Subject: Band saw for frozen meat and bone

Hello,

We supply butchers and anatomy institutes. They need a floor-standing band saw that cuts frozen meat and bone into even slices, and we expect to sell about 200 a year.

The blocks are up to 600 mm long, 200 mm high and 35 kg. Slices run from 8 to 250 mm. The operator's hands must stay behind the work. Anything that travels with the work should need less than 20 N to move when empty. People push hard: allow 200 N along the cut and 80 N sideways against whatever sets the slice. The working height should be between 750 and 950 mm.

The saw stands in a cold, wet room and is hosed down every day. Surfaces that the meat is meant to touch must be stainless or food-grade. Staff roll the saw by hand through doors 1.6 m wide and 2.1 m high, so please keep it under 350 kg.

It has to fit what customers already have: a 400 V three-phase 16 A socket, an extraction hose of 200 mm bore, and band stock 16 x 0.5 mm with three teeth to the inch, which they have welded to any length. They must be able to change a band without tools.

Opening any guard must stop the band within 4 seconds, and the saw must never restart by itself. Electrics are to EN 60204-1.

We are aiming at a works cost of 4,500 euros. The maker is an ordinary food-machinery firm with machining, welding, sheet and plate work and finishing in house. It has regular suppliers for castings, mouldings, forgings, rubber, springs, heat treatment, gears and catalogue parts.

Could you let us have a design?

Regards,
Purchasing

## Design

**What the brief comes down to**

The frame holds two wheels apart against a tight band while a 35 kg block (343 N) travels past. I size for a little more than asked: 400 N on the table, 250 N along the cut, 100 N against the fence. The band is given, 16 x 0.5 mm, or 8 mm² of steel.

At 100 MPa over the full width each run pulls 800 N, so each wheel carries 1,600 N. If wet friction is only 0.1, half a turn of wrap can drive 1,600 x (1.37 − 1)/(1.37 + 1) = 250 N. A 1.5 kW motor at 17 m/s asks for 1,500/17 = 88 N, so the band does not slip.

**The main choices**

| Question | Chosen | Alternative | Why it loses |
|---|---|---|---|
| Moving the block | table on rollers | fixed table, block slid by hand | 343 N x 0.3 friction = 103 N, with hands on the block beside the band |
| Wheel diameter | 460 mm | 380 mm | the room between band and column cover falls from 452 to 372 mm; bending stress in the band rises from 223 to 270 MPa |
| Drive | V-belt, 112 to 224 mm pulleys | wheel on the motor shaft | 1,420 rpm on a 460 mm wheel is 34 m/s |
| Frame | painted mild steel, stainless where meat lies | all stainless | dearer sheet in the cabinet and column, which the meat does not touch |

**Carrying a 600 mm block past the teeth**

The end plate starts 697 mm behind the teeth and stops 1 mm past them, a stroke of 698 mm. The operator pushes this plate from the side away from the doors. It is 3 mm stainless, 115 mm above the table. A 250 N push at its top edge gives 250 x 115/813 mm³ = 35 MPa. Held by two screws and a side tab, it may bend over only part of its width, but even 120 mm gives 156 MPa, under the 210 MPa at which 304 yields.

Four rollers run in two channels. At full stroke the table's centre is 188 mm beyond the front pair, so the channels also close over the rollers to hold the rear pair down. A fifth roller on the frame supports the middle runner 92 mm further out. The floor wheels roll across the feed, so pushing the table does not roll the saw. Against the 80 N pushed across the feed, a thumb screw bears on the tread of each rear wheel: 1 N·m by hand presses with 1/(0.2 x 0.008) = 625 N, and at 0.1 friction the two hold 125 N. A third thumb screw, turned up in front of the table's edge, holds the table back while the saw is rolled.

With the front floor wheels close to the cabinet, 1,018 mm inside the far end of the fully extended table, about 600 N on that end would lift the rear pair. The base plate therefore carries the front pair 200 mm further out, where it takes (600 x 1,018 + 3,000 x 200)/818 = 1,480 N. The table's middle lies 166 mm outside the wheels on its side, so the front one there bears 1,480 x 858/692 N and about 60% of the saw's 3,000 N: 3,640 N, 296 mm from the cabinet. If 314 mm of the plate's width shares it, that is 3,640 x 296/4,750 mm³ = 227 MPa, too near the 235 MPa of S235: the plate needs ribs out to these wheels. This is the point of tipping, and there the wheel is over its rated 200 kg, or 1,960 N. The empty extended table leaves about 1,520 N on the front pair; 400 N on its end adds about 800 N, so that wheel then bears about 0.6 x 1,520 + 800 x 858/692 = 1,900 N. This is too near its rating; the front pair must be of a stronger type.

**Holding 1,600 N between the wheels**

The column is a 180 x 120 x 6 mm hollow section beside the return run. The pull acts 340 mm from its centre: 1,600 x 340/138,000 mm³ = 4 MPa. Stiffness sets this section, not strength.

The upper wheel stands on a slide guided by two 16 mm rods. A hand screw lifts the slide through a spring of 140 N/mm, compressed 13 mm: 1,820 N for band pull, weight and friction. The spring follows the band by 4 mm as it warms and stretches. The slide drops 16 mm to free the band. A second screw tilts the axle by up to 3 degrees for tracking.

The lower wheel overhangs its front bearing by 65 mm. The 25 mm shaft sees 1,600 x 65/1,534 mm³ = 68 MPa.

**Keeping the cut straight**

A hardened block above the table and one below straddle the back of the band, each with a roller behind it. The upper one hangs on a 28 mm square bar, which cannot turn in its clamp. It travels 230 mm, from 15 to 245 mm above the table.

The fence slides on a 20 mm rod beyond the table's end. The rod alone is too springy: 100 N at the teeth, 598 mm away, turns it by 59,800 x (375 + 220/3)/(193,000 x 7,760) = 0.018 rad, or 11 mm at the band. A second clamp therefore holds the fence to the table 58 mm from the tooth line.

**Water, bone dust and fingers**

A partition divides the cabinet. Lower wheel, lower scrapers and scrap pan are on the wet side, motor and belt on the dry side. Slots behind the sill drain the wet side. Dust leaves by a duct on the head.

Both doors, the column cover and the rear panel, which bares the belt, have coded switches on a safety relay. The contactor holds itself in, so opening one of these or losing the supply calls for a new Start. A DC brake in the starter stops the band; if the supply fails, the band coasts. That is to be timed; over 4 s, the motor needs a spring-applied brake.

**Pieces at 200 a year**

The cost aim rules out press tools, injection moulds and forging dies for such numbers.

| Pieces | Material | Process | What it asks of the shape |
|---|---|---|---|
| Cabinet, head, track, brackets | S235, mostly 3.4 and 9.5 mm | laser, brake, weld, powder coat | one bend radius per gauge; masked threads |
| Column | S235 hollow section | saw, drill, tap | flat faces for the head and stay |
| Tables, end plate, fence | 304, 1.9 and 3 mm | laser, brake, polish | relieved corners |
| Doors | 304 above, S235 below, 1.2 mm | turret punch, brake | louvres clear of the bends |
| Band wheels | A356 | sand cast, turned | 3 degrees of draft; one casting, two bores |
| Shafts, rods, axle | 304 | turned or sawn; running fits ground | plain diameters |
| Tension slide; its nut | 6061; phosphor bronze | sawn, drilled, tapped | holes from few sides |
| Guide blocks | 420 | milled, hardened | open slot |
| Scrapers | NBR | steel-rule die | flat strip |

Aluminium wheels, and thin sheet for cabinet, doors and tables, keep the mass down. Motor, belt, pulleys, bearings, knobs, hinges, floor wheels and electrics are bought.

**Order of assembly**

1. Weld and coat the frame; fit the floor wheels.
2. Fit the electrics, shaft, motor, belt and lower wheel.
3. Fit the tension slide and upper wheel; hang and track the band.
4. Set scrapers and guides to the band's running line; fit covers, doors and duct.
5. Roll in the sliding table, then fit the fixed table, stay and fence.

**Check against the brief**

The model that follows doesn't have the changes that this text still asks for; all of them hold up its release.

| Target | Verdict |
|---|---|
| Block 600 mm long, 200 mm high | met: 697 and 245 mm |
| 35 kg block | tipping met: at full stroke a 600 mm block is centred 132 mm inside the front floor wheels; rollers not shown: the front one nearest the band can bear 343 x 225/362 = 213 N of the block and, were the fifth roller idle, about 250 N of the table, against its rated 400 N; the fifth roller's share has to be worked out |
| Slices 8 to 250 mm | met: 5 to about 300 mm with both clamps; evenness in frozen bone to be tested |
| Hands behind the work | met along the cut, by the end plate; missed sideways, as only the hand holds the block to the fence; a pusher worked from behind the end plate must do it, for short ends too, and its grip must stop well clear of the teeth, which at full stroke stand just beyond the plate's edge |
| Under 20 N empty | to be tested; estimate 14 N |
| 200 N along the cut | end plate met if 120 mm of its width shares the push: 156 of 210 MPa at 250 N; give of the guides to be tested |
| 80 N sideways | to be tested with both clamps tight, and on a wet floor with the two wheels braked |
| Working height | met: 860 mm |
| Stainless or food-grade contact | met for tables, end plate, fence and guides; the band is the customer's own stock |
| Cold room, daily hosing | to be tested |
| Door 1.6 x 2.1 m | met: 1,387 mm across the rolling direction with the table back, 1,897 mm high |
| Under 350 kg | estimate 306 kg; to be weighed |
| Socket, hose, band stock | met: 16 A plug, collar 199 mm over its bead, 16 x 0.5 mm band |
| Band change without tools | partly met: thumb screws, wing screws and knobs; resetting the tracking, if a new band needs it, takes tools; its screw, lock nut and cover need hand knobs, and a hand needs room both in the opening and in the 40 mm between the slide and the rod lug above it |
| Any guard stops the band in 4 s | doors, column cover and rear panel to be tested, estimate 2 s; missed at the tracking cover, which is held by screws and has no switch; it needs one, but the magnet and switch used elsewhere take nearly 80 of the 86 mm between this cover and the upper wheel's web and leave the cable no bend, so a flatter pair has to be found; missed too at the duct, which is screwed over an opening above the upper wheel: the head's roof needs a grille of its own there |
| No self-restart | met by the holding contactor |
| EN 60204-1 | to be tested |
| 4,500 euros | not costed; served by painted steel, laser-cut blanks, sand castings and catalogue parts |

**Weak spots**

- With the guide low, the teeth are bare between it and the head. A guard that travels with the guide must cover them; the wiper and the head's floor must let it pass upward, as the raised guide stops 5 mm below the wiper.
- There is no pusher for short ends. The door latches turn lightly; they need stiffer wave washers.
- The fence must be slid by its grip; pushed from the blade end it can jam. Tipped up for wiping, it is held by hand; it needs a prop.
- Only the lower wheel has a scraper, and the shaft seal runs on a painted face. The upper wheel must get one too, and the seal a stainless ring to run on.
- The belt is tightened by levering the motor along its slots; a jacking screw should do it.
- The head's tilt under tension and the give of the table buffers are still to be measured.

design.py (build123d, millimetres) builds the pieces and their assembly, and ends with product, the parts list, where each made piece names the folder of its shop programs. Its other words: bodies: what moves as one, the first standing still; joins: how the copies of a body hold; joints: a tree, each at 0 in the pose drawn; stops: copies that meet at the end of a range; couples: gears, screws, belts and cables; followers: pushed along until they touch; rolls: how it runs on the floor; springs: their two ends; cables: drawn only; order: each copy with the way it comes from, and how far; show: about six seconds of the product at work; along: threaded on before the wire is fixed; carries: the load of its use; yearly: how many are made in a year; spec: the ratings, loads, sizes and flows of such a product. Part 1 of 4:

FILE: design.py
"""Floor-standing meat and bone band saw. x = 0 is the face of the doors, y = 0 the cabinet's side under the sliding table."""
import math

from build123d import *


# Sheet gauges with their inside bend radii; threads with their pitches and clearance holes
T_DOOR, T_TOP, T_FENCE, T_BODY, T_PLATE, T_HEAVY, T_EYE, T_PLASTIC = 1.21, 1.9, 3.04, 3.42, 4.76, 9.53, 19.05, 3
BEND_R = {T_DOOR: 1.6, T_TOP: 2, T_FENCE: 4, T_BODY: 3.5}
PITCH = {4: 0.7, 5: 0.8, 6: 1, 8: 1.25, 10: 1.5, 12: 1.75, 16: 1.5}  # M16 is a cable gland's fine thread
CLEAR = {4: 4.5, 5: 5.5, 6: 6.6, 8: 9, 10: 11, 12: 13.5}
WELD_NUT_HOLE, RIVET_D = 7, 4  # DIN 929 M5

# Base and cabinet
FLOOR_WHEEL_D, FLOOR_HUB, AXLE_BLOCK = 90, 39, (50, 60, 32)
BASE_X, BASE_Y = (-515, 245), (-16, 792)  # reaches forward, so that the extended table doesn't tip the saw
BASE_TOP = FLOOR_WHEEL_D / 2 + AXLE_BLOCK[2] / 2 + T_HEAVY
AXLE_ENDS = [(x, y, side) for x, side in ((BASE_X[0] - 10, -1), (BASE_X[1] + 10, 1)) for y in (BASE_Y[0] + 58, BASE_Y[1] - 58)]
AXLE_HOLES = [(-30, -18), (-30, 18)]
BLOCK_SCREWS = [(x + side * u, y + v) for x, y, side in AXLE_ENDS for u, v in AXLE_HOLES]
CAB_X, CAB_W, CAB_TOP = (-500, -21), 776, 770
CAB_ROOF, HEADER_Z, SILL = CAB_TOP - T_BODY, 736, 20
HATCH_Y, HATCH_Z, HATCH_LAP = (35, 520), (105, 640), 24  # opening to the motor
HATCH_SCREWS = [(y, z) for y in (HATCH_Y[0] - 12, HATCH_Y[1] + 12) for z in (HATCH_Z[0], sum(HATCH_Z) / 2, HATCH_Z[1])]
GUARD_Y, GUARD_Z, GUARD_DEPTH = (78, 509), (92, 614), 60
DRAIN, DRAINS = (56, 10), [(CAB_X[1] - 9, y) for y in (38, CAB_W / 2, 715)]

# Column and head
COLUMN_X, COLUMN_Y, COLUMN_WALL = (-185, -5), (655, 775), 6
HEAD_X, HEAD_Y, HEAD_Z, HEAD_CHAMFER = (-235, -41), (100, 810), (1236, 1746), 105
HEAD_FLOOR, HEAD_BACK = HEAD_Z[0] + T_HEAVY, HEAD_X[0] + T_PLATE
PARTITION_X = COLUMN_X[0] + T_BODY  # its wet face
COVER_Y, COVER_LIP, COVER_SCREWS = 597, 36, (910, 1200)
COVER_SCREW_X = COLUMN_X[1] - 24
COVER_SWITCH = (COLUMN_X[1] - 45, COLUMN_Y[0] - 18, CAB_TOP + 60)
PANEL_SWITCH = (CAB_X[0] + 45, 500, 625)  # faces the rear panel
BAND_SLOT = 8  # narrower than a finger

# Band and wheels
WHEEL_D, WHEEL_X, LOWER_Z, UPPER_Z = 460, -145, 480, 1499
RIM_W, RIM_DEPTH, FLANGE_W, FLANGE_H, CROWN, WEB = 20, 18, 6, 4, 0.15, 8
HUB_D, HUB_Z, HUB_GRIP, WINDOW_D, WINDOW_PCD, WINDOWS, DRAFT = 66, (-23, 40), (62, 24), 120, 260, 5, 3
BLADE_X, BLADE_Y, BLADE_W, BLADE_T, TOOTH, GULLET = -158, 145, 16, 0.5, 8.5, 3
WHEEL_Y = BLADE_Y + (WHEEL_D + BLADE_T) / 2
RETURN_Y = 2 * WHEEL_Y - BLADE_Y
BEARING_3204, BEARING_6200 = (20, 29, 47, 20.6), (10, 16.4, 30, 9)  # bore, inner ring, outside, width
SEAT_END, HUB_BORE, END_WASHER, CLIP_GROOVE = 5, 40, 5, (49.5, 1.85)  # DIN 472 47 x 1.75
END_WASHER_D, SEAT_LEAD, SPRING_WASHER = 28, 1, (8.1, 14.8, 2)  # DIN 127 B M8
HUB_SEAT = BEARING_3204[2] - 0.02  # M7, as the outer ring turns under its load in a hub that grows when warm; shoulder and circlip locate it
SEAT_START = SEAT_END - BEARING_3204[3]

# Drive
SHAFT_D, SEAT_D, KEY, KEY_L, KEY_DEPTH = 25, 20, 6, 32, 3.5
KEYWAY = {20: (KEY, 2.8), 24: (8, 3.3)}  # DIN 6885: width, and depth in the hub
PULLEY_X, PULLEY_L, SMALL_PULLEY, LARGE_PULLEY, BELT_CENTRES = -540, 36, 112, 224, 357  # section A, 1220 long; the band runs at 17 m/s
BELT_W, BELT_H, BELT_PITCH_H, GROOVE_Z = 13, 8, 3.3, 10
SHAFT_L = WHEEL_X + HUB_Z[1] - 1 - PULLEY_X
SHAFT_HUB, KEYS_AT = WHEEL_X + HUB_Z[0] - PULLEY_X, (PULLEY_L / 2, SHAFT_L - 30)
PILLOW_X, PILLOW_H, PILLOW_BOLTS, PILLOW_FOOT = (-465, -215), 36.5, 105, 15  # UCP205
SHELF_L, SHELF_W, SHELF_TOP = 305, 170, LOWER_Z - PILLOW_H
SHELF_LEGS = (WHEEL_Y, WHEEL_Y + SHELF_W / 2 - 8)  # the motor slides in under the shelf's free edge
PILLOW_SCREWS = [(x, WHEEL_Y + s * PILLOW_BOLTS / 2) for x in PILLOW_X for s in (-1, 1)]
MOTOR_H, MOTOR_FOOT, MOTOR_SHAFT, MOTOR_D, MOTOR_L, MOTOR_BOX = 90, 11, 24, 174, 283, (105, 110)  # IEC 90L B3
MOTOR_SHIFT, SEAL_SQUEEZE = (-74, 50), 1.5  # to tighten the belt and to lay it on; V-ring VA-25, 7.5 free and 6 fitted
MOTOR_HOLES = [(x, y) for y in (-70, 70) for x in (56, 181)]
MOTOR_X, MOTOR_Z = PULLEY_X + PULLEY_L + 1, BASE_TOP + MOTOR_H
MOTOR_Y = WHEEL_Y - math.sqrt(BELT_CENTRES**2 - (LOWER_Z - MOTOR_Z) ** 2)
MOTOR_BOLTS = [(MOTOR_X + x, MOTOR_Y + y) for x, y in MOTOR_HOLES]

# Tensioner
SLIDE, SLIDE_X, TENSION_TRAVEL = (50, 90, 90), -204, 16
SLIDE_ROD_D, SLIDE_ROD_L, SLIDE_RODS, TIES = 16, 280, (-32, 32), [(18, 20), (-18, -20)]
SLIDE_BUSH, ROLLER_BUSH, BEARING_51101 = (16, 18, 15), (12.05, 14, 15), (12, 26, 9)  # bore, outside, length
AXLE_D, AXLE_TAIL, PIVOT_X, TRACKING_X, TRACKING_L = 26, (22, 30), 16, -15, 50
SPRING_D, SPRING_WIRE, SPRING_COILS, SPRING_FITTED, SPRING_FREE, SPRING_SEAT = 40, 7.5, 6, 80, 93, 4  # 140 N/mm, 1820 N: band pull, weight and friction
SPRING_FOLLOW, SPRING_GIVE, SPRING_SLEEVE = 4, 3, (22, 14)  # it follows the band until the tie screws catch, short of the head's roof, and gives until its sleeve does
NUT_BAR_H, NUT_TRAVEL = 24, TENSION_TRAVEL + SPRING_FOLLOW
SPRING_Z = UPPER_Z - SLIDE[2] / 2 + SPRING_SEAT - SPRING_FITTED
NUT_BAR_Z = SPRING_Z - NUT_BAR_H
POINTER_SCREWS = [(34, -36), (34, -22)]
NUT_H = {5: 4.7, 6: 5.2, 8: 6.8, 12: 10.8}
WASHER = {5: (5.3, 10, 1), 8: (8.4, 16, 1.6), 10: (10.5, 20, 2)}
LUG_Z = NUT_BAR_Z - NUT_TRAVEL - 2 * NUT_H[12] - BEARING_51101[2]
SHIM = (8, 14, 1)
TRACKING_WINDOW, TRACKING_Z, TRACKING_SCREWS = (70, 40), UPPER_Z + 57, (-45, 45)
AXLE_X = SLIDE_X - SLIDE[0] / 2 + 2
AXLE_SHOULDER = WHEEL_X + SEAT_START - AXLE_X
AXLE_L = AXLE_SHOULDER + BEARING_3204[3] - 0.3

# Blade guides: the upper one lies behind the end plate's stroke and inside the fence's thinnest slice
BAR, BAR_PLAY, BAR_X, BAR_Y, BAR_Z, BAR_L = 28, 0.3, -135, 36, 1065, 490
CLAMP_W, CLAMP_Y, CLAMP_Z, CLAMP_H, CLAMP_R, CLAMP_SCREWS = 38, (-24, 54), 1306, 87, 12, [(24, -31), (24, 31)]
CLAMP_BACK, DRAG_SCREWS, GUIDE_SET = -BAR / 2 - BAR_PLAY, (-30, 30), 3  # the guides are set 3 either way, across the band and behind it
ARM_SCREWS, BAR_SCREW_Z, GUIDE_DROP, GUIDE_RISE, KNOB_HUB = ((10, 1079), (6, 1124)), 1545, 150, 80, 34
BAR_STOP_Z = (CLAMP_Z + CLAMP_H / 2 + GUIDE_DROP + 5, CLAMP_Z - CLAMP_H / 2 - GUIDE_RISE - 5)
GUIDE_X, GUIDE_Y, GUIDE_H, GUIDE_R, GUIDE_SLOT = (-151, -111), (BLADE_Y - 16, BLADE_Y + 4), 98, 8, (11, 1)
GUIDE_Z, LOWER_GUIDE_Z, LOCK_Z, THRUST_Z, GUIDE_STEP, THRUST_SHIM = 1025, 660, 17, 83, (8.5, 66, 0.76), (10, 16, 1)
THRUST_X = BLADE_X + BLADE_W + 0.3 + BEARING_6200[2] / 2
LUG_STUDS = [(GUIDE_Y[0] - 25, LOWER_GUIDE_Z + z) for z in (28, 78)]
SCRAPER, SCRAPER_SCREW, SCRAPER_SLOT, SCRAPER_PRESS, SCRAPER_Z = (13, 34, 6), 22, 23, 0.2, 646
SCRAPER_X = BLADE_X + BLADE_W - SCRAPER[0] / 2
SCRAPER_NOSES = [(BLADE_Y + side * (BLADE_T / 2 - SCRAPER_PRESS), side) for side in (-1, 1)]
SCRAPER_NOSES += [(WHEEL_Y - math.sqrt((WHEEL_D / 2 - SCRAPER_PRESS) ** 2 - (SCRAPER_Z - LOWER_Z) ** 2), -1)]  # on the lower wheel's tread
SCRAPER_SCREWS = [(SCRAPER_X, y + side * SCRAPER_SCREW) for y, side in SCRAPER_NOSES]
WIPER_Y, WIPER_Z, WIPER_W, WIPER_X, WIPER_POST_X = BLADE_Y - 14, 1218, 14, (-156, -35), -72

# Tables
TABLE_Z, TABLE_X, TABLE_EDGE, SEAM_X = 860, (-855, 395), 40, -192
STROKE = BLADE_X + 1 - TABLE_X[0]  # the end plate carries the work past the teeth
SLIDING_Y, FIXED_Y = (-390, BLADE_Y - 3), (BLADE_Y + 3, 595)
TRACK_Y, TRACK_X, TRACK_HALF, CHANNEL_Z, CHANNEL_W = sum(SLIDING_Y) / 2, (-850, 350), 240, 812, 28
TRACK_IN = TRACK_HALF - T_BODY
CHANNEL_H = BEARING_6200[2] + 1.2 + 2 * T_BODY
STOP, STOP_X, STOP_IN = (20, 20, 28), (TRACK_X[0] + 30, TRACK_X[1] - 30), 17.5
BUFFER_D, BUFFER_L, BUFFER_Z, SPACER_L, REAR_TIE_X = 20, 15, 18, 6, -650
ROLLER_Z = CHANNEL_Z + T_BODY + BEARING_6200[2] / 2
STOP_REACH = STOP[0] / 2 + BUFFER_L + BEARING_6200[2] / 2
ROLLER_X = (STOP_X[0] + STOP_REACH, STOP_X[1] - STOP_REACH - STROKE)
RUNNER, RUNNER_HALF, MIDDLE_RUNNER_Y, SLAT, SLAT_X = (10, 35), 205, -58, (60, 5), (-815, -520, SEAM_X, 100, 350)
SLAT_Z = TABLE_Z - T_TOP - SLAT[1]
RUNNER_Z = SLAT_Z - RUNNER[1] / 2
RUNNER_X = (TABLE_X[0] + RUNNER[0], TABLE_X[1] - T_TOP - RUNNER[0])
GLIDE_D, GLIDE_L, GLIDE_X, GLIDE_PLAY = 22, 18, (-748, -452), 0.2
GLIDE_OUT = TRACK_IN - T_BODY - GLIDE_PLAY - GLIDE_L - RUNNER_HALF
END_SCREWS, EDGE_SCREW_Z = (-154, 154), TABLE_Z - 24
STUD_X, STUD_Y, STUD_HOLE = 16, (-150, 150), 10
STUDS = [(x, TRACK_Y + y) for x in (SEAM_X + STUD_X, SEAM_X - STUD_X, SLAT_X[0] + STUD_X) for y in STUD_Y]
END_PLATE_H, END_PLATE_R, END_TAB, TAB_SCREW = 115, 60, 36, 20
BRACKET_X, SUPPORT_D, SUPPORT_L, SUPPORT_X = (-492, -188), 40, 39.6, TRACK_X[1] + 22
SUPPORT_Z, SUPPORT_Y = SLAT_Z - RUNNER[1] - SUPPORT_D / 2, MIDDLE_RUNNER_Y + 20
BEARER_Y, BEARER_W, BEARER_HOLE = (160, 545), 45, 27
CATCH_X, CATCH_Y = TABLE_X[1] + 5, -200
HAND_SCREW = (8, 30)  # brakes a rear floor wheel, or holds the sliding table back

# Fence
FENCE_X, FENCE_Y, FENCE_H, FENCE_FOOT, FENCE_MIN = (-205, 360), 180, 120, 50, 5
ROD_D, ROD_PLAY, ROD_X, ROD_Z, ROD_L = 20, 0.06, 440, 854, 685
ROD_R = (ROD_D - ROD_PLAY) / 2
BOSS_D, BOSS_X, BOSS_Y, BOSS_MOUTH = 36, (402, 468), 197, (26, 10)
FENCE_LOCK, LOCK_SLOT, KEYHOLE = (-100, 66), 6.5, 22  # a knob clamps the fence to the table beside the band
LOCK_AT = (FENCE_LOCK[0], FENCE_Y + FENCE_LOCK[1], TABLE_Z)
LEVER_X, LEVER_SCREW, LEVER_HOLE = 437, (23, -40), (26, -22)
COLLAR_D, COLLAR_L, COLLAR_Y, EYE_Y = 32, 24, 255, BEARER_Y[1] + BEARER_HOLE
SLEEVE_D, SLEEVE_X = 25, (-170, 40)
STAY_FOOT, STAY_SCREWS = (122, 64), [(x, z) for x in (14, 108) for z in (-22, 22)]
STAY_Y = COLUMN_Y[1] + T_PLATE + SLEEVE_D / 2
TEE_D, TEE_X, TEE_SOCKET = 32, (398, 468), 26
FENCE_RANGE = (BLADE_Y + BLADE_T / 2 + FENCE_MIN - FENCE_Y, EYE_Y - T_EYE / 2 - COLLAR_Y - COLLAR_L)
REAR_COLLAR_Y = STAY_Y + TEE_D / 2 - FENCE_RANGE[0]

# Doors
UPPER_RIM, LOWER_RIM, LOWER_DOOR_Z = 40, -CAB_X[1], (93, 738)
LOUVRE, LOUVRE_PITCH = (150, 26, 10), 51
UPPER_LOUVRES = [(y, 1346 + k * LOUVRE_PITCH) for y in (300, 596) for k in range(6)]
LOWER_LOUVRES = [(y, 178 + k * LOUVRE_PITCH) for y, rows in ((216, 8), (486, 7)) for k in range(rows)]
LATCH_INSET, TONGUE_L, TONGUE_W, TONGUE_X, KEEPER_PLATE_X, BUSH_L, MAGNET_DROP = 22, 30, 20, -47, -46, 20, 174
LATCHES = [(HEAD_Y[0] + LATCH_INSET, 1434), (LATCH_INSET, 700)]
SWITCHES = [(KEEPER_PLATE_X, y, z - MAGNET_DROP) for y, z in LATCHES] + [COVER_SWITCH]
WAVE_WASHER, KNOB_SHIM = (10, 12.6, 0.8), (10, 16, 0.5)  # their drag holds the latch as it is turned
PAD_D, PAD_X, PAD_Z, PAD_SLANT = 32, -25, 1600, 125
HINGE_D, HINGE_LEAF = 12, (15, 3, 24)
HINGES = [(-UPPER_RIM - 0.5, HEAD_Y[1] + HINGE_D / 2, z) for z in (1300, 1580)] + [(-LOWER_RIM, CAB_W + HINGE_D / 2, z) for z in (LOWER_DOOR_Z[0] + 100, LOWER_DOOR_Z[1] - 100)]

# Duct
DUCT_X, DUCT_Y, DUCT_BASE, DUCT_D, DUCT_H, DUCT_COLLAR, DUCT_WIRE = -120, 612, 216, 194, 118, 32, 2.5  # 199 over the bead, for a 200 hose
DUCT_CORNER = 16  # room for the bends that round it
TRAY, TRAY_H = 232, 22
DUCT_WINDOW, DUCT_SCREWS = (120, 130), [(x, y) for x in (-40, 40) for y in (-80, 80)]
STRIP_Y, STRIP_RIVET = (-55, 120), (-40, 13)
DUCT_Z = HEAD_Z[1] + T_DOOR

# Electrics and scrap pan
STARTER, STARTER_X, STARTER_Z, STARTER_SCREWS = (62, 70, 120), -66, 668, (-45, 45)
STARTER_GLANDS = [(STARTER_X + 14, -T_PLASTIC - y, STARTER_Z - STARTER[2] / 2) for y in (20, 48)]
GROMMET_D, FEED_ENTRY = 20, (-116, 152)
SMALL_GROMMET_D, GLAND_D, PARTITION_ENTRIES = 16, 16, [(35, 300), (35, STARTER_Z), (715, 720), (COVER_SWITCH[1], 735)]
CONTROL, CONTROL_AT, CONTROL_LUGS, CONTROL_GLANDS = (200, 160, 110), (165, 500), (-112, 112), (-54, -18, 18, 54)
SIDE_GLAND = 60  # above the control box's middle
EMERGENCY, EMERGENCY_AT, EMERGENCY_SCREWS, EMERGENCY_GLANDS = (68, 68, 53), (250, 1330), [(-20, -27), (20, 27)], (-13, 13)  # faces the operator
CABLE_WAY, COVER_WAY, EARTH_STUD, PLUG_AT = (-110, 715), (-120, COVER_SWITCH[1]), (95, 690), (-590, 690, 28)
CLIP_SCREW = 10.5
CABLE_CLIPS = [Location((-180, 124), -90)] + [Pos(-222, y) for y in (190, 310, 440, 680)]  # keep the door switch's cable off band and wheel
PAN, PAN_X = (145, 570, 100), -102

WAYS = {"+x": (0, 90, 0), "-x": (0, -90, 0), "+y": (-90, 0, 0), "-y": (90, 0, 0), "+z": (0, 0, 0), "-z": (180, 0, 0)}
UP, DOWN = (Align.CENTER, Align.CENTER, Align.MIN), (Align.CENTER, Align.CENTER, Align.MAX)


# ---- Features that many pieces share

def at(x, y, z, way="+z"):
    """A place whose own z points the given way."""
    return Location((x, y, z), WAYS[way])


def span(u, v, r=0):
    """A rectangle between two pairs of limits."""
    with Locations((sum(u) / 2, sum(v) / 2)):
        return RectangleRounded(u[1] - u[0], v[1] - v[0], r) if r else Rectangle(u[1] - u[0], v[1] - v[0])


def window(u, v, r):
    with Locations((sum(u) / 2, sum(v) / 2)):
        RectangleRounded(u[1] - u[0], v[1] - v[0], r, mode=Mode.SUBTRACT)


def holes(d, *places):
    with Locations(*places):
        Circle(d / 2, mode=Mode.SUBTRACT)


def drill(d, depth, *places):
    with Locations(*places):
        Cylinder(d / 2, depth, align=DOWN, mode=Mode.SUBTRACT)


def tap(d, depth, *places):
    """A blind thread with the rest of its pilot hole."""
    drill(d, depth, *places)
    drill(round(d - PITCH[d] + 0.01, 1), depth + 3 * PITCH[d], *places)


def turned(*profile):
    """The solid of revolution of (radius, z) corners."""
    with BuildPart() as piece:
        with BuildSketch(Plane.XZ):
            Polygon(*profile, align=None)
        revolve(axis=Axis.Z)
    return piece.part


def ring(d, bore, length, edge=0):
    with BuildPart() as piece:
        Cylinder(d / 2, length, align=UP)
        if edge:
            chamfer(piece.edges().filter_by(GeomType.CIRCLE), edge)
        if bore:
            Hole(bore / 2)
    return piece.part


def inset(corners, depths):
    """An anticlockwise outline with each side moved in by its depth."""
    points = [Vector(c) for c in corners]
    inward = [(b - a).normalized().rotate(Axis.Z, 90) for a, b in zip(points, points[1:] + points[:1])]
    moved = []
    for k, p in enumerate(points):
        m, n = inward[k - 1], inward[k]
        moved.append(p + (n * depths[k - 1] - m * depths[k]).cross(Vector(0, 0, 1)) / m.cross(n).Z)
    return moved


def bent(t, *outside):
    """The section of a folded sheet: its outside line, which turns left at each bend."""
    inside = inset(outside, [t] * (len(outside) - 1) + [0])
    for end, after, turn in ((0, 1, 90), (-1, -2, -90)):
        inside[end] = Vector(outside[end]) + (Vector(outside[after]) - Vector(outside[end])).normalized().rotate(Axis.Z, turn) * t
    with BuildSketch() as section:
        with BuildLine():
            FilletPolyline(*outside, radius=BEND_R[t] + t)
            FilletPolyline(*inside, radius=BEND_R[t])
            Line(outside[0], inside[0])
            Line(outside[-1], inside[-1])
        make_face()
    return section.sketch

def tray(t, depth, corners, plain=()):
    """A panel with its outer face on z = 0 and its sides folded down, all but the plain ones; the corners are relieved."""
    r, count = BEND_R[t], len(corners)
    folded = [k not in plain for k in range(count)]
    points = inset(corners, [(r + t) * f for f in folded])
    ways = [(points[(k + 1) % count] - p).normalized() for k, p in enumerate(points)]
    relief = [t * (folded[k - 1] and folded[k]) for k in range(count)]
    reach = [relief[k] and t + r * math.tan(math.radians(ways[k - 1].get_angle(ways[k]) / 2)) - 0.15 for k in range(count)]
    sides = [(points[k] + ways[k] * relief[k], points[(k + 1) % count] - ways[k] * relief[(k + 1) % count]) for k in range(count)]
    with BuildPart() as panel:
        with BuildSketch():
            Polygon(*[p for k, (a, b) in enumerate(sides) for p in ((a, b) if relief[k] else (b,))], align=None)
        extrude(amount=-t)
        for k, (a, b) in enumerate(sides):
            if folded[k]:
                across = Plane(origin=b, x_dir=ways[k].rotate(Axis.Z, -90), z_dir=-ways[k])
                with BuildSketch(across), Locations((0, -r - t)):
                    Circle(r + t)
                    Circle(r, mode=Mode.SUBTRACT)
                    Rectangle(r + t, r + t, align=Align.MIN, mode=Mode.INTERSECT)
                extrude(amount=(b - a).length)
                with BuildSketch(across.offset(-reach[(k + 1) % count])):
                    span((r, r + t), (-depth, -r - t))
                extrude(amount=(b - a).length + reach[k] + reach[(k + 1) % count])
    return panel.part


def box_corners(u, v):
    return [(u[0], v[0]), (u[1], v[0]), (u[1], v[1]), (u[0], v[1])]


def head_corners(bottom, top):
    (left, right), c = HEAD_Y, HEAD_CHAMFER
    return [(right, bottom), (right, top - c), (right - c, top), (left + c, top), (left, top - c), (left, bottom)]


def louvres(places):
    """Hoods that open downward."""
    # straight-sided, as the louvre tool forms them
    l, w, h = LOUVRE
    hood = Wedge(l, h, w, h, w - 0.01, l - h, w, rotation=(90, 0, 0), align=(Align.CENTER, Align.MIN, Align.CENTER), mode=Mode.PRIVATE)
    with Locations(*places):
        add(hood)
        add(hood.moved(Pos(0, 0, -T_DOOR)), mode=Mode.SUBTRACT)

# ---- Welded frame

def make_base_plate():
    with BuildPart() as plate:
        with BuildSketch():
            span(BASE_X, BASE_Y, 3)
            holes(8, *BLOCK_SCREWS)
            with Locations(*[(x, MOTOR_Y + sum(MOTOR_SHIFT) / 2) for x, y in MOTOR_BOLTS[:2]]):
                SlotCenterToCenter(MOTOR_SHIFT[1] - MOTOR_SHIFT[0] + 2 * MOTOR_HOLES[-1][1], CLEAR[8], rotation=90, mode=Mode.SUBTRACT)  # belt tension
            with Locations(*DRAINS):
                SlotOverall(*DRAIN, rotation=90, mode=Mode.SUBTRACT)  # wash water runs out behind the sill
        extrude(amount=-T_HEAVY)
    return plate.part


def make_cabinet():
    with BuildPart() as shell:
        with BuildSketch(Plane.XY.offset(BASE_TOP)):
            add(bent(T_BODY, (CAB_X[1], CAB_W), (CAB_X[0], CAB_W), (CAB_X[0], 0), (CAB_X[1], 0)))
        extrude(amount=CAB_TOP - BASE_TOP)
        with BuildSketch(Plane.YZ.offset(CAB_X[0])):
            span(HATCH_Y, HATCH_Z, 15)
        extrude(amount=T_BODY, mode=Mode.SUBTRACT)
        drill(CLEAR[6], T_BODY, *[at(CAB_X[0], y, z, "-x") for y, z in HATCH_SCREWS])
        drill(CLEAR[5], T_BODY, *[at(STARTER_X, 0, STARTER_Z + z, "-y") for z in STARTER_SCREWS])
        drill(GROMMET_D, T_BODY, at(FEED_ENTRY[0], 0, FEED_ENTRY[1], "-y"))
    return shell.part


def make_brake_lug():  # its thumb screw is turned onto the wheel's tread while the saw stands
    with BuildPart() as lug:
        with BuildSketch(Plane.XZ) as outline:
            span((-15, 65), (-15, BASE_TOP - FLOOR_WHEEL_D / 2))
            fillet(outline.vertices().group_by(Axis.X)[0], 8)
            holes(8, (0, 0))
        extrude(amount=T_HEAVY)
    return lug.part


def make_hatch_strip():
    with BuildPart() as strip:
        with BuildSketch(Plane.YZ):
            span((-10, 10), (HATCH_Z[0] - 12, HATCH_Z[1] + 12))
            holes(6, *[(0, z) for y, z in HATCH_SCREWS[:3]])
        extrude(amount=6)
    return strip.part


def make_partition():
    with BuildPart() as plate:
        with BuildSketch(Plane.YZ):
            span((T_BODY, CAB_W - T_BODY), (BASE_TOP, CAB_ROOF))
            holes(SHAFT_D + 2, (WHEEL_Y, LOWER_Z))
            holes(GROMMET_D, PARTITION_ENTRIES[0])
            holes(SMALL_GROMMET_D, *PARTITION_ENTRIES[1:])
        extrude(amount=-T_BODY)
    return plate.part


def make_column_web():  # carries the column down to the base
    with BuildPart() as plate:
        with BuildSketch(Plane.XZ):
            span((PARTITION_X, CAB_X[1] - 8), (BASE_TOP, CAB_ROOF))
        extrude(amount=-T_BODY)
    return plate.part


def make_bearing_shelf():
    with BuildPart() as plate:
        with BuildSketch():
            span((-SHELF_L, 0), (-SHELF_W / 2, SHELF_W / 2))
            holes(10, *[(x - COLUMN_X[0], y - WHEEL_Y) for x, y in PILLOW_SCREWS])
        extrude(amount=-T_HEAVY)
    return plate.part


def make_shelf_leg():
    with BuildPart() as plate:
        with BuildSketch(Plane.XZ):
            span((-SHELF_L, 0), (0, SHELF_TOP - T_HEAVY - BASE_TOP))
            window((20 - SHELF_L, -90), (-20, 80), 15)  # lets a spanner at the motor's nuts
        extrude(amount=T_BODY / 2, both=True)
    return plate.part


def make_cabinet_top():
    with BuildPart() as top:
        with BuildSketch(Plane.XZ.offset(-T_BODY)):
            add(bent(T_BODY, (CAB_X[1], HEADER_Z - CAB_TOP), (CAB_X[1], 0), (CAB_X[0] + T_BODY, 0)))
        extrude(amount=2 * T_BODY - CAB_W)
        chamfer(top.edges().filter_by(Axis.Z).group_by(Axis.X)[0], 4)
        with BuildSketch():  # the band comes out to the front
            for y in (BLADE_Y, RETURN_Y):
                span((BLADE_X - 8, 5), (y - BAND_SLOT / 2, y + BAND_SLOT / 2), 3)
        extrude(amount=HEADER_Z - CAB_TOP, mode=Mode.SUBTRACT)
        drill(SMALL_GROMMET_D, T_BODY, CABLE_WAY, COVER_WAY)
    return top.part


def make_band_cheek():  # a pair keeps fingers from the band between cabinet and table
    with BuildPart() as plate:
        with BuildSketch(Plane.XZ) as outline:
            span((-55, 70), (0, TABLE_Z - TABLE_EDGE - 3 - CAB_TOP))
            fillet(outline.vertices().group_by(Axis.Y)[-1], 5)
        extrude(amount=-T_BODY)
    return plate.part


def make_sill():
    with BuildPart() as bar:
        Box(SILL, CAB_W, SILL, align=Align.MIN)
    return bar.part


def make_ledge():  # closes the column and the band's tunnel from below
    with BuildPart() as bar:
        Box(COLUMN_X[1] - CAB_X[1], COLUMN_Y[1] - RETURN_Y - BAND_SLOT / 2, 6, align=(Align.MIN, Align.MAX, Align.MAX))
    return bar.part


def make_column():
    with BuildPart() as tube:
        with BuildSketch():
            span(COLUMN_X, COLUMN_Y, 2 * COLUMN_WALL)
            window(*[(a + COLUMN_WALL, b - COLUMN_WALL) for a, b in (COLUMN_X, COLUMN_Y)], COLUMN_WALL)
        extrude(amount=HEAD_Z[0] - CAB_TOP)
        drill(6, COLUMN_WALL, *[at(COVER_SCREW_X, COLUMN_Y[1], z - CAB_TOP, "+y") for z in COVER_SCREWS])
        drill(6, COLUMN_WALL, *[at(SLEEVE_X[0] + x, COLUMN_Y[1], ROD_Z + z - CAB_TOP, "+y") for x, z in STAY_SCREWS])
    return tube.part


def make_column_cap():  # shuts the tube in front of the head's floor
    with BuildPart() as cap:
        with BuildSketch() as outline:
            span((HEAD_X[1] - 6, COLUMN_X[1] - COLUMN_WALL), (COLUMN_Y[0] + COLUMN_WALL, COLUMN_Y[1] - COLUMN_WALL))
            fillet(outline.vertices().group_by(Axis.X)[-1], COLUMN_WALL)
        extrude(amount=-T_BODY)
    return cap.part


def make_switch_lug():  # holds the column cover's switch
    with BuildPart() as lug:
        with BuildSketch(Plane.YZ) as outline:
            span((-14, COLUMN_Y[0] - COVER_SWITCH[1]), (-14, 14))
            fillet(outline.vertices().group_by(Axis.X)[0], 4)
            holes(12, (0, 0))  # M12 x 1
        extrude(amount=T_PLATE)
    return lug.part


def make_panel_lug():  # hangs from the cabinet's top and holds the rear panel's switch
    with BuildPart() as lug:
        with BuildSketch(Plane.YZ) as outline:
            span((-14, 14), (-14, CAB_ROOF - PANEL_SWITCH[2]))
            fillet(outline.vertices().group_by(Axis.Y)[0], 4)
            holes(12, (0, 0))  # M12 x 1
        extrude(amount=-T_PLATE)
    return lug.part


def make_column_fin():  # closes the back of the band's tunnel
    with BuildPart() as plate:
        with BuildSketch(Plane.YZ):
            span((COVER_Y + T_TOP, COLUMN_Y[0]), (0, HEAD_Z[0] - CAB_TOP))
        extrude(amount=T_BODY)
    return plate.part


def make_head_floor():
    with BuildPart() as plate:
        with BuildSketch():
            span(HEAD_X, (HEAD_Y[0] + T_BODY, HEAD_Y[1] - T_BODY))
            for y in (BLADE_Y, RETURN_Y):
                window((BLADE_X - 8, 0), (y - 5, y + 5), 4.9)
            holes(GLAND_D, CABLE_WAY)
            holes(4, *[(clip * Pos(CLIP_SCREW, 0)).position for clip in CABLE_CLIPS])
            holes(CLEAR[12], (SLIDE_X, WHEEL_Y))
            holes(6, (WIPER_POST_X, WIPER_Y))
        extrude(amount=T_HEAVY)
    return plate.part


def make_head_back():
    with BuildPart() as plate:
        with BuildSketch(Plane.YZ) as outline:
            Polygon(*inset(head_corners(T_HEAVY, HEAD_Z[1] - HEAD_Z[0]), [T_BODY] * 5 + [0]), align=None)
            fillet(outline.vertices().sort_by(Axis.Y)[2:], BEND_R[T_BODY])
            with Locations((WHEEL_Y, TRACKING_Z - HEAD_Z[0])):  # lets a spanner at the tracking screw and its nut
                RectangleRounded(*TRACKING_WINDOW, 6, mode=Mode.SUBTRACT)
                holes(4, *[(y, 0) for y in TRACKING_SCREWS])
            with Locations((EMERGENCY_AT[0], EMERGENCY_AT[1] - HEAD_Z[0])):
                holes(CLEAR[4], *EMERGENCY_SCREWS)
                holes(GLAND_D, *[(y, 0) for y in EMERGENCY_GLANDS])
        extrude(amount=T_PLATE)
    return plate.part


def make_head_rim():
    height = HEAD_Z[1] - HEAD_Z[0]
    with BuildPart() as rim:
        with BuildSketch(Plane.YZ.offset(HEAD_X[0])):
            add(bent(T_BODY, *head_corners(0, height)))
        extrude(amount=HEAD_X[1] - HEAD_X[0])
        with BuildSketch(Plane.XY.offset(height)), Locations((DUCT_X, DUCT_Y)):
            RectangleRounded(*DUCT_WINDOW, 5)
        extrude(amount=-T_BODY, mode=Mode.SUBTRACT)
        drill(WELD_NUT_HOLE, T_BODY, *[(DUCT_X + x, DUCT_Y + y, height) for x, y in DUCT_SCREWS])
    return rim.part


def make_rod_lug():
    with BuildPart() as lug:
        with BuildSketch() as outline:
            span((HEAD_BACK - SLIDE_X, SLIDE[0] / 2), (-48, 48))
            fillet(outline.vertices().group_by(Axis.X)[-1], 10)
            holes(CLEAR[12], (0, 0))
            holes(CLEAR[8], *[(0, y) for y in SLIDE_RODS])
        extrude(amount=T_HEAVY)
    return lug.part


def make_latch_keeper():  # also holds the door switch
    with BuildPart() as strip:
        with BuildSketch(Plane.YZ) as outline:
            span((T_BODY - LATCH_INSET, 14), (-MAGNET_DROP - 14, -22))
            fillet(outline.vertices().group_by(Axis.X)[-1], 4)
            holes(12, (0, -MAGNET_DROP))  # M12 x 1
        extrude(amount=T_PLATE)
    return strip.part


def make_clamp_lug():  # closes the clamp's slot; its nylon-tipped screws take up the bar's play and hold its weight
    with BuildPart() as lug:
        with BuildSketch(Plane.YZ.offset(CLAMP_BACK)):
            span((CLAMP_Y[0], HEAD_Y[0] - BAR_Y), (-CLAMP_H / 2, CLAMP_H / 2))
            holes(8, *[(0, z) for z in DRAG_SCREWS])
            with Locations(*CLAMP_SCREWS):
                SlotCenterToCenter(2 * GUIDE_SET, 10, mode=Mode.SUBTRACT)
        extrude(amount=-T_HEAVY)
    return lug.part


def make_scraper_shelf():  # the band slides out forward between its scrapers
    with BuildPart() as shelf:
        with BuildSketch():
            span((PARTITION_X, BLADE_X + BLADE_W), (SCRAPER_SCREWS[0][1] - 9, SCRAPER_SCREWS[2][1] + 7))
            window((BLADE_X - 8, 0), (BLADE_Y - 5, BLADE_Y + 5), 3)
            holes(5, *SCRAPER_SCREWS)
        extrude(amount=-T_HEAVY)
    return shelf.part


def make_track_bracket():
    outer, inner, top = TRACK_Y - TRACK_IN, TRACK_Y + TRACK_IN, CHANNEL_Z - CAB_TOP
    with BuildPart() as plate:
        with BuildSketch(Plane.YZ):
            Polygon((outer, top), (outer, 8), (-20, -105), (0, -105), (0, 0), (inner, 0), (inner, top), align=None)
        extrude(amount=T_HEAVY)
    return plate.part


def make_track_side():
    top = CHANNEL_Z + CHANNEL_H - CAB_TOP
    with BuildPart() as plate:
        with BuildSketch(Plane.XZ):
            Polygon((TRACK_X[0], top), (TRACK_X[0], 22), (-523, 0), (84, 0), (84, 8), (TRACK_X[1], 10), (TRACK_X[1], top), align=None)
        extrude(amount=-T_BODY)
    return plate.part


def make_track_channel():
    with BuildPart() as channel:
        with BuildSketch(Plane.YZ):
            add(bent(T_BODY, (CHANNEL_W, CHANNEL_H), (0, CHANNEL_H), (0, 0), (CHANNEL_W, 0)))
        extrude(amount=(TRACK_X[1] - TRACK_X[0]) / 2, both=True)
        drill(CLEAR[8], T_BODY, *[at(x - sum(TRACK_X) / 2, STOP_IN, 0, "-z") for x in STOP_X])
    return channel.part


def make_track_tie():
    with BuildPart() as bar:
        with BuildSketch(Plane.YZ):
            span((-TRACK_IN, TRACK_IN), (-33, 0))
        extrude(amount=-T_HEAVY)
    return bar.part


def make_roller_lug():  # tacked with the carriage on its track, so that all five rollers bear
    with BuildPart() as lug:
        with BuildSketch(Plane.XZ) as outline:
            span((TRACK_X[1] - SUPPORT_X, 15), (-15, 15))
            fillet(outline.vertices().group_by(Axis.X)[-1], 12)
            holes(10, (0, 0))
        extrude(amount=-T_EYE)
    return lug.part


def make_catch_lug():  # its thumb screw, turned up, holds the sliding table back
    with BuildPart() as lug:
        with BuildSketch() as outline:
            span((0, CATCH_X - TRACK_X[1] + 14), (-14, 14))
            fillet(outline.vertices().group_by(Axis.X)[-1], 8)
            holes(8, (CATCH_X - TRACK_X[1], 0))
        extrude(amount=-T_HEAVY)
    return lug.part


def make_table_bearer():
    left, right, top, edge = TABLE_X[0] + T_TOP, TABLE_X[1] - T_TOP, TABLE_Z - T_TOP - CAB_TOP, TABLE_Z - TABLE_EDGE + 1 - CAB_TOP
    with BuildPart() as bearer:
        add(tray(T_BODY, BEARER_W, [(CAB_X[0], 0), (CAB_X[1], 0), (right, edge), (right, top), (left, top), (left, edge)], plain=(0, 1, 5)))
        drill(CLEAR[8], T_BODY, at(left, EDGE_SCREW_Z - CAB_TOP, -BEARER_HOLE, "-x"), at(right, EDGE_SCREW_Z - CAB_TOP, -BEARER_HOLE, "+x"))
    return bearer.part


# ---- Covers, doors and duct

def make_rear_panel():
    with BuildPart() as panel:
        with BuildSketch(Plane.YZ):
            span(*[(a - HATCH_LAP, b + HATCH_LAP) for a, b in (HATCH_Y, HATCH_Z)], 8)
            window(*[(a + 5, b - 5) for a, b in (GUARD_Y, GUARD_Z)], 5)
            window((0, GUARD_Y[0] - 4), (0, FLOOR_WHEEL_D + 3), 5)  # passes over the floor wheel
            holes(CLEAR[6], *HATCH_SCREWS)
        extrude(amount=-T_TOP)
    return panel.part


def make_belt_guard():
    with BuildPart() as guard:
        add(tray(T_TOP, GUARD_DEPTH, box_corners(GUARD_Z, GUARD_Y)))
        with BuildSketch(), Locations(*[(z, sum(GUARD_Y) / 2) for z in (GUARD_Z[0] + 70, GUARD_Z[1] - 70)]), GridLocations(24, 130, 3, 3):
            SlotOverall(110, 4, rotation=90)  # cooling air
        extrude(amount=-T_TOP, mode=Mode.SUBTRACT)
    return guard.part


def make_tracking_cover():
    with BuildPart() as cover:
        with BuildSketch(Plane.YZ):
            RectangleRounded(TRACKING_WINDOW[0] + 40, TRACKING_WINDOW[1] + 20, 8)
            holes(CLEAR[4], *[(y, 0) for y in TRACKING_SCREWS])
        extrude(amount=-T_TOP)
    return cover.part


def make_column_cover():
    front, back = COLUMN_X[1] + T_TOP, COLUMN_Y[1] + T_TOP
    with BuildPart() as cover:
        with BuildSketch(Plane.XY.offset(1)):
            add(bent(T_TOP, (COLUMN_X[0], COVER_Y), (front, COVER_Y), (front, back), (front - COVER_LIP, back)))
        extrude(amount=HEAD_Z[0] - CAB_TOP - 2)
        with BuildSketch():  # room for the stay
            span((COLUMN_X[0], 0), (COLUMN_Y[1] - 6, back))
        extrude(amount=ROD_Z + 20 - CAB_TOP, mode=Mode.SUBTRACT)
        with BuildSketch(Plane.XZ.offset(-back)), Locations(*[(front - COVER_LIP, z - CAB_TOP) for z in COVER_SCREWS]):
            SlotCenterToCenter(2 * (COVER_SCREW_X - front + COVER_LIP), CLEAR[6])  # pulls off its slackened thumb screws
        extrude(amount=T_TOP, mode=Mode.SUBTRACT)
    return cover.part


def pad_places():
    """Where the two stop pads sit on the upper door's rim, z outward."""
    corner = HEAD_Z[1] - 1 - HEAD_CHAMFER
    return [at(PAD_X, HEAD_Y[0], PAD_Z, "-y"), Location((PAD_X, HEAD_Y[0], corner), (45, 0, 0)) * Pos(0, PAD_SLANT, 0)]


def make_upper_door():
    y, z = LATCHES[0]
    with BuildPart() as door:
        add(tray(T_DOOR, UPPER_RIM, head_corners(HEAD_Z[0] + 1, HEAD_Z[1] - 1)))
        louvres(UPPER_LOUVRES)
        drill(10.5, T_DOOR, (y, z))
        drill(CLEAR[5], T_DOOR, (y, z - MAGNET_DROP), *[Plane.YZ.location.inverse() * place for place in pad_places()])
    return door.part


def make_lower_door():
    with BuildPart() as door:
        add(tray(T_DOOR, LOWER_RIM, box_corners((0, CAB_W), LOWER_DOOR_Z)))
        louvres(LOWER_LOUVRES)
        drill(10.5, T_DOOR, LATCHES[1])
    return door.part


def make_door_pad():
    return ring(PAD_D, 5, 12, 0.5)


def make_latch_bush():
    return ring(16, 10, BUSH_L, 0.5)


def make_latch_spindle():
    shoulder, end = -T_DOOR - BUSH_L, TONGUE_X - T_PLATE
    return turned((0, 16), (4.47, 16), (4.97, 15.5), (4.97, shoulder), (7.5, shoulder), (7.5, TONGUE_X), (4.9, TONGUE_X), (4.9, end), (0, end))


def make_latch_tongue():
    with BuildPart() as tongue:
        with BuildSketch(Plane.YZ):
            SlotCenterPoint((0, -TONGUE_L / 2), (0, 0), TONGUE_W)
            holes(10, (0, 0))
        extrude(amount=-T_PLATE)
    return tongue.part

def make_duct_tray():
    with BuildPart() as base:
        add(tray(T_DOOR, TRAY_H, box_corners((-TRAY / 2, TRAY / 2), (-TRAY / 2, TRAY / 2))), rotation=(180, 0, 0))
        with BuildSketch(), GridLocations(BAND_SLOT + 4, 42, 10, 3):  # a grille keeps hands from the band when the hose is off
            SlotOverall(38, BAND_SLOT, rotation=90)
        extrude(amount=T_DOOR, mode=Mode.SUBTRACT)
        drill(CLEAR[5], T_DOOR, *[(x, y, T_DOOR) for x, y in DUCT_SCREWS])
        drill(RIVET_D, T_DOOR, at(TRAY / 2, *STRIP_RIVET, "+x"))
    return base.part


def make_duct_quarter():
    """A quarter of the square-to-round."""
    with BuildPart() as quarter:
        for wall, mode in ((0, Mode.ADD), (T_DOOR, Mode.SUBTRACT)):
            for z, across, corner in ((0, DUCT_BASE, DUCT_CORNER), (DUCT_H, DUCT_D, DUCT_D / 2 - 0.2)):
                with BuildSketch(Plane.XY.offset(z)):
                    RectangleRounded(across - 2 * wall, across - 2 * wall, corner - wall)
            loft(ruled=True, mode=mode)
        Box(DUCT_D, DUCT_D, DUCT_H, align=Align.MIN, mode=Mode.INTERSECT)
    return quarter.part


def make_duct_collar():
    with BuildPart() as collar:
        add(ring(DUCT_D, DUCT_D - 2 * T_DOOR, DUCT_COLLAR))
        drill(RIVET_D, 3, *[Rot(0, 0, turn) * at(DUCT_D / 2 + 0.5, 0, 10, "+x") for turn in (0, -90)])  # rivet heads keep the hose on
    return collar.part


def make_collar_bead():
    with BuildPart() as bead:
        Torus((DUCT_D + DUCT_WIRE) / 2, DUCT_WIRE / 2)
    return bead.part


def make_drip_strip():
    with BuildPart() as strip:
        with BuildSketch(Plane.YZ):
            span(STRIP_Y, (0, TRAY_H), 1.5)
            holes(RIVET_D, STRIP_RIVET)
        extrude(amount=T_TOP)
    return strip.part


def make_scrap_pan():  # its corners are welded shut
    with BuildPart() as pan:
        add(tray(T_DOOR, PAN[2], box_corners((-PAN[0] / 2, PAN[0] / 2), (-PAN[1] / 2, PAN[1] / 2))), rotation=(180, 0, 0))
    return pan.part


def make_starter_plate():
    with BuildPart() as plate:
        with BuildSketch(Plane.XZ):
            span((-85, 43), (-85, 68), 3)
            holes(CLEAR[5], *[(0, z) for z in STARTER_SCREWS])
        extrude(amount=T_PLASTIC)
    return plate.part


def make_axle_block():
    with BuildPart() as block:
        Box(*AXLE_BLOCK, align=(Align.MAX, Align.CENTER, Align.CENTER))
        tap(10, 19, at(0, 0, 0, "+x"))
        drill(CLEAR[8], AXLE_BLOCK[2], *[(x, y, AXLE_BLOCK[2] / 2) for x, y in AXLE_HOLES])
    return block.part

def wheel_casting(stock=0):
    """Rim, web and hub, parted at the web's rear face; stock is the allowance for turning."""
    slope, rim, hub, rear = math.tan(math.radians(DRAFT)), WHEEL_D / 2 - RIM_DEPTH, HUB_D / 2, -WEB / 2
    face, low, high, out = RIM_W / 2, HUB_Z[0] - stock, HUB_Z[1] + stock, WHEEL_D / 2 + FLANGE_H + stock
    with BuildPart() as wheel:
        with BuildSketch(Plane.XZ) as section:
            Polygon((0, low), (hub - stock * slope, low), (hub + (rear - HUB_Z[0]) * slope, rear), (rim, rear), (rim + (face + rear) * slope, -face), (out, -face),
                    (out + bool(stock), rear), (out, face), (rim + (face + rear) * slope, face), (rim, -rear), (hub + (HUB_Z[1] + rear) * slope, -rear), (hub - stock * slope, high), (0, high), align=None)
            fillet([v for v in section.vertices() if abs(abs(v.Y) + rear) < 0.01 and v.X < out - 1], 4)
        revolve(axis=Axis.Z)
        with Locations((0, 0, rear)), PolarLocations(WINDOW_PCD / 2, WINDOWS):
            Cone(WINDOW_D / 2, WINDOW_D / 2 + WEB * slope, WEB, align=UP, mode=Mode.SUBTRACT)
    return wheel.part


def band_wheel():
    r, rear, flange = WHEEL_D / 2, -RIM_W / 2, RIM_W / 2 - FLANGE_W
    with BuildPart() as wheel:
        add(wheel_casting())
        with BuildSketch(Plane.XZ):  # crowned tread; the teeth overhang its open side
            with BuildLine():
                ThreePointArc((r - CROWN, rear), (r, (rear + flange) / 2), (r - CROWN, flange))
                Polyline((r - CROWN, flange), (r + 10, flange), (r + 10, rear), (r - CROWN, rear))
            make_face()
            span((HUB_GRIP[0] / 2, HUB_D), (HUB_Z[1] - HUB_GRIP[1], HUB_Z[1]))  # turned seat for the lathe's jaws
        revolve(axis=Axis.Z, mode=Mode.SUBTRACT)
    return wheel.part


def keyed_bore(d):
    width, depth = KEYWAY[d]
    Hole(d / 2)
    Box(d / 2 + depth, width, 200, align=(Align.MIN, Align.CENTER, Align.CENTER), mode=Mode.SUBTRACT)


def make_lower_wheel():
    with BuildPart() as wheel:
        add(band_wheel())
        keyed_bore(SEAT_D)
    return wheel.part


def make_upper_wheel():
    with BuildPart() as wheel:
        add(band_wheel())
        Hole(HUB_BORE / 2)
        drill(HUB_SEAT, SEAT_END - HUB_Z[0], at(0, 0, HUB_Z[0], "-z"))
        drill(*CLIP_GROOVE, (0, 0, SEAT_START))
        chamfer(wheel.edges().group_by(Axis.Z)[0].sort_by(SortBy.RADIUS)[0], SEAT_LEAD)
    return wheel.part


def make_drive_shaft():
    r, seat, hub = SHAFT_D / 2, SEAT_D / 2 - 0.01, SHAFT_HUB
    with BuildPart() as shaft:
        add(turned((0, 0), (seat - 1, 0), (seat, 1), (seat, PULLEY_L), (r - 1, PULLEY_L), (r, PULLEY_L + 2), (r, hub - 2), (r - 1, hub), (seat, hub),
                   (seat, SHAFT_L - 1), (seat - 1, SHAFT_L), (0, SHAFT_L)))
        tap(8, 20, (0, 0, SHAFT_L))
        with BuildSketch(Plane.YZ.offset(SEAT_D / 2 - KEY_DEPTH)):
            with Locations(*[(0, z) for z in KEYS_AT]):
                SlotOverall(KEY_L, KEY, rotation=90)
        extrude(amount=KEY, mode=Mode.SUBTRACT)
    return shaft.part


def make_wheel_washer():
    return ring(END_WASHER_D, 8.5, END_WASHER)


def make_upper_axle():
    r, seat, tail, step = AXLE_D / 2, BEARING_3204[0] / 2 - 0.01, AXLE_TAIL[0] / 2, AXLE_TAIL[1]
    with BuildPart() as axle:
        add(turned((0, 0), (tail - 1, 0), (tail, 1), (tail, step - 2), (r, step), (r, AXLE_SHOULDER), (seat, AXLE_SHOULDER), (seat, AXLE_L - 0.5), (seat - 0.5, AXLE_L), (0, AXLE_L)))
        tap(8, 20, (0, 0, AXLE_L))
        drill(10.1, AXLE_D, at(0, r, SLIDE_X + PIVOT_X - AXLE_X, "+y"))
    return axle.part


def make_tension_slide():
    """The axle tilts on a cross pin in the wide bore; the tracking screw bears on its tail."""
    with BuildPart() as slide:
        Box(*SLIDE)
        drill(AXLE_D + 1, SLIDE[0], at(SLIDE[0] / 2, 0, 0, "+x"))
        drill(10, SLIDE[1], at(PIVOT_X, SLIDE[1] / 2, 0, "+y"))
        drill(SLIDE_BUSH[1], SLIDE[2], *[(0, y, SLIDE[2] / 2) for y in SLIDE_RODS])
        drill(8, SLIDE[2] / 2, (TRACKING_X, 0, SLIDE[2] / 2))
        drill(SPRING_D + 1, SPRING_SEAT, at(0, 0, -SLIDE[2] / 2, "-z"))
        tap(6, 18, *[at(x, y, -SLIDE[2] / 2, "-z") for x, y in TIES])
        tap(4, 8, *[at(SLIDE[0] / 2, y, z, "+x") for y, z in POINTER_SCREWS])
    return slide.part


def make_tension_nut():
    with BuildPart() as bar:
        Box(SLIDE[0] - 2, SLIDE[1], NUT_BAR_H, align=UP)
        drill(12, NUT_BAR_H, (0, 0, NUT_BAR_H))
        drill(SLIDE_ROD_D + 0.5, NUT_BAR_H, *[(0, y, NUT_BAR_H) for y in SLIDE_RODS])
        drill(CLEAR[6], NUT_BAR_H, *[(x, y, NUT_BAR_H) for x, y in TIES])
    return bar.part


def make_slide_rod():
    with BuildPart() as rod:
        Cylinder((SLIDE_ROD_D - ROD_PLAY) / 2, SLIDE_ROD_L, align=UP)
        tap(8, 15, (0, 0, SLIDE_ROD_L), at(0, 0, 0, "-z"))
    return rod.part


def make_tension_spring():
    return ring(SPRING_D, SPRING_D - 2 * SPRING_WIRE, SPRING_FITTED)


def make_spring_sleeve():
    return ring(*SPRING_SLEEVE, SPRING_FITTED - SPRING_GIVE)


def make_tension_pointer():
    """The band is tight when the nut's upper face has come up to its tip."""
    (y, top), tip = POINTER_SCREWS[1], SPRING_Z - UPPER_Z
    with BuildPart() as pointer:
        with BuildSketch(Plane.YZ):
            Polygon((y - 7, top + 7), (y - 7, tip + 12), (y, tip), (y + 7, tip + 12), (y + 7, top + 7), align=None)
            holes(CLEAR[4], *POINTER_SCREWS)
        extrude(amount=T_TOP)
    return pointer.part


# ---- Blade guides

def make_guide_clamp():
    with BuildPart() as clamp:
        with BuildSketch(Plane.YZ.offset(CLAMP_BACK)) as outline:
            span(CLAMP_Y, (-CLAMP_H / 2, CLAMP_H / 2))
            fillet(outline.vertices().group_by(Axis.X)[-1], CLAMP_R)
            holes(CLEAR[8], *CLAMP_SCREWS)
        extrude(amount=CLAMP_W)
        with BuildSketch():
            span((CLAMP_BACK, BAR / 2), (CLAMP_BACK, BAR / 2))
        extrude(amount=CLAMP_H / 2, both=True, mode=Mode.SUBTRACT)
        drill(10, -CLAMP_Y[0], at(0, CLAMP_Y[0], 0, "-y"))
    return clamp.part


def make_guide_bar():
    with BuildPart() as bar:
        Box(BAR, BAR, BAR_L, align=UP)
        for d, z in ARM_SCREWS:
            drill(CLEAR[d], BAR, at(0, -BAR / 2, z - BAR_Z, "-y"))
        tap(6, 14, at(0, -BAR / 2, BAR_SCREW_Z - BAR_Z, "-y"), *[at(-BAR / 2, 0, z - BAR_Z, "-x") for z in BAR_STOP_Z])
    return bar.part


def make_guide_arm():
    length, neck, top = GUIDE_Y[0] - T_HEAVY - BAR_Y - BAR / 2, 20, ARM_SCREWS[1][1] - BAR_Z + 9
    with BuildPart() as arm:
        with BuildSketch(Plane.YZ):
            Polygon((0, 0), (length, 0), (length, neck), (length / 2, neck + 4), (20, top), (0, top), align=None)
        extrude(amount=T_EYE / 2, both=True)
        for d, z in ARM_SCREWS:
            tap(d, d + 8, at(0, 0, z - BAR_Z, "-y"))
    return arm.part


def guide_slots():
    """Open to the front: the guide block is set behind the band, or drawn off it, with its thumb screw and nut slackened."""
    for d, z in ((8, LOCK_Z), (10, THRUST_Z)):
        with Locations((GUIDE_X[1], z)):
            SlotCenterToCenter(2 * (GUIDE_X[1] - THRUST_X + GUIDE_SET), CLEAR[d])


def make_guide_holder():  # one plate carries the guide block
    with BuildPart() as holder:
        with BuildSketch(Plane.XZ) as outline:
            span((BAR_X - BAR / 2, GUIDE_X[1]), (0, GUIDE_H))
            fillet(outline.vertices().group_by(Axis.X)[0], 10)
        extrude(amount=T_HEAVY)
        with BuildSketch(Plane.XZ):
            guide_slots()
        extrude(amount=T_HEAVY, mode=Mode.SUBTRACT)
    return holder.part


def make_guide_lug():  # set across the band on its two studs
    with BuildPart() as lug:
        with BuildSketch():
            add(bent(T_BODY, (GUIDE_X[1], GUIDE_Y[0]), (PARTITION_X, GUIDE_Y[0]), (PARTITION_X, LUG_STUDS[0][0] - 18)))
        extrude(amount=GUIDE_H)
        with BuildSketch(Plane.XZ.offset(-GUIDE_Y[0])):
            guide_slots()
        extrude(amount=T_BODY, mode=Mode.SUBTRACT)
        with BuildSketch(Plane.YZ.offset(PARTITION_X)), Locations(*[(y, z - LOWER_GUIDE_Z) for y, z in LUG_STUDS]):
            SlotCenterToCenter(2 * GUIDE_SET, STUD_HOLE)
        extrude(amount=T_BODY, mode=Mode.SUBTRACT)
    return lug.part
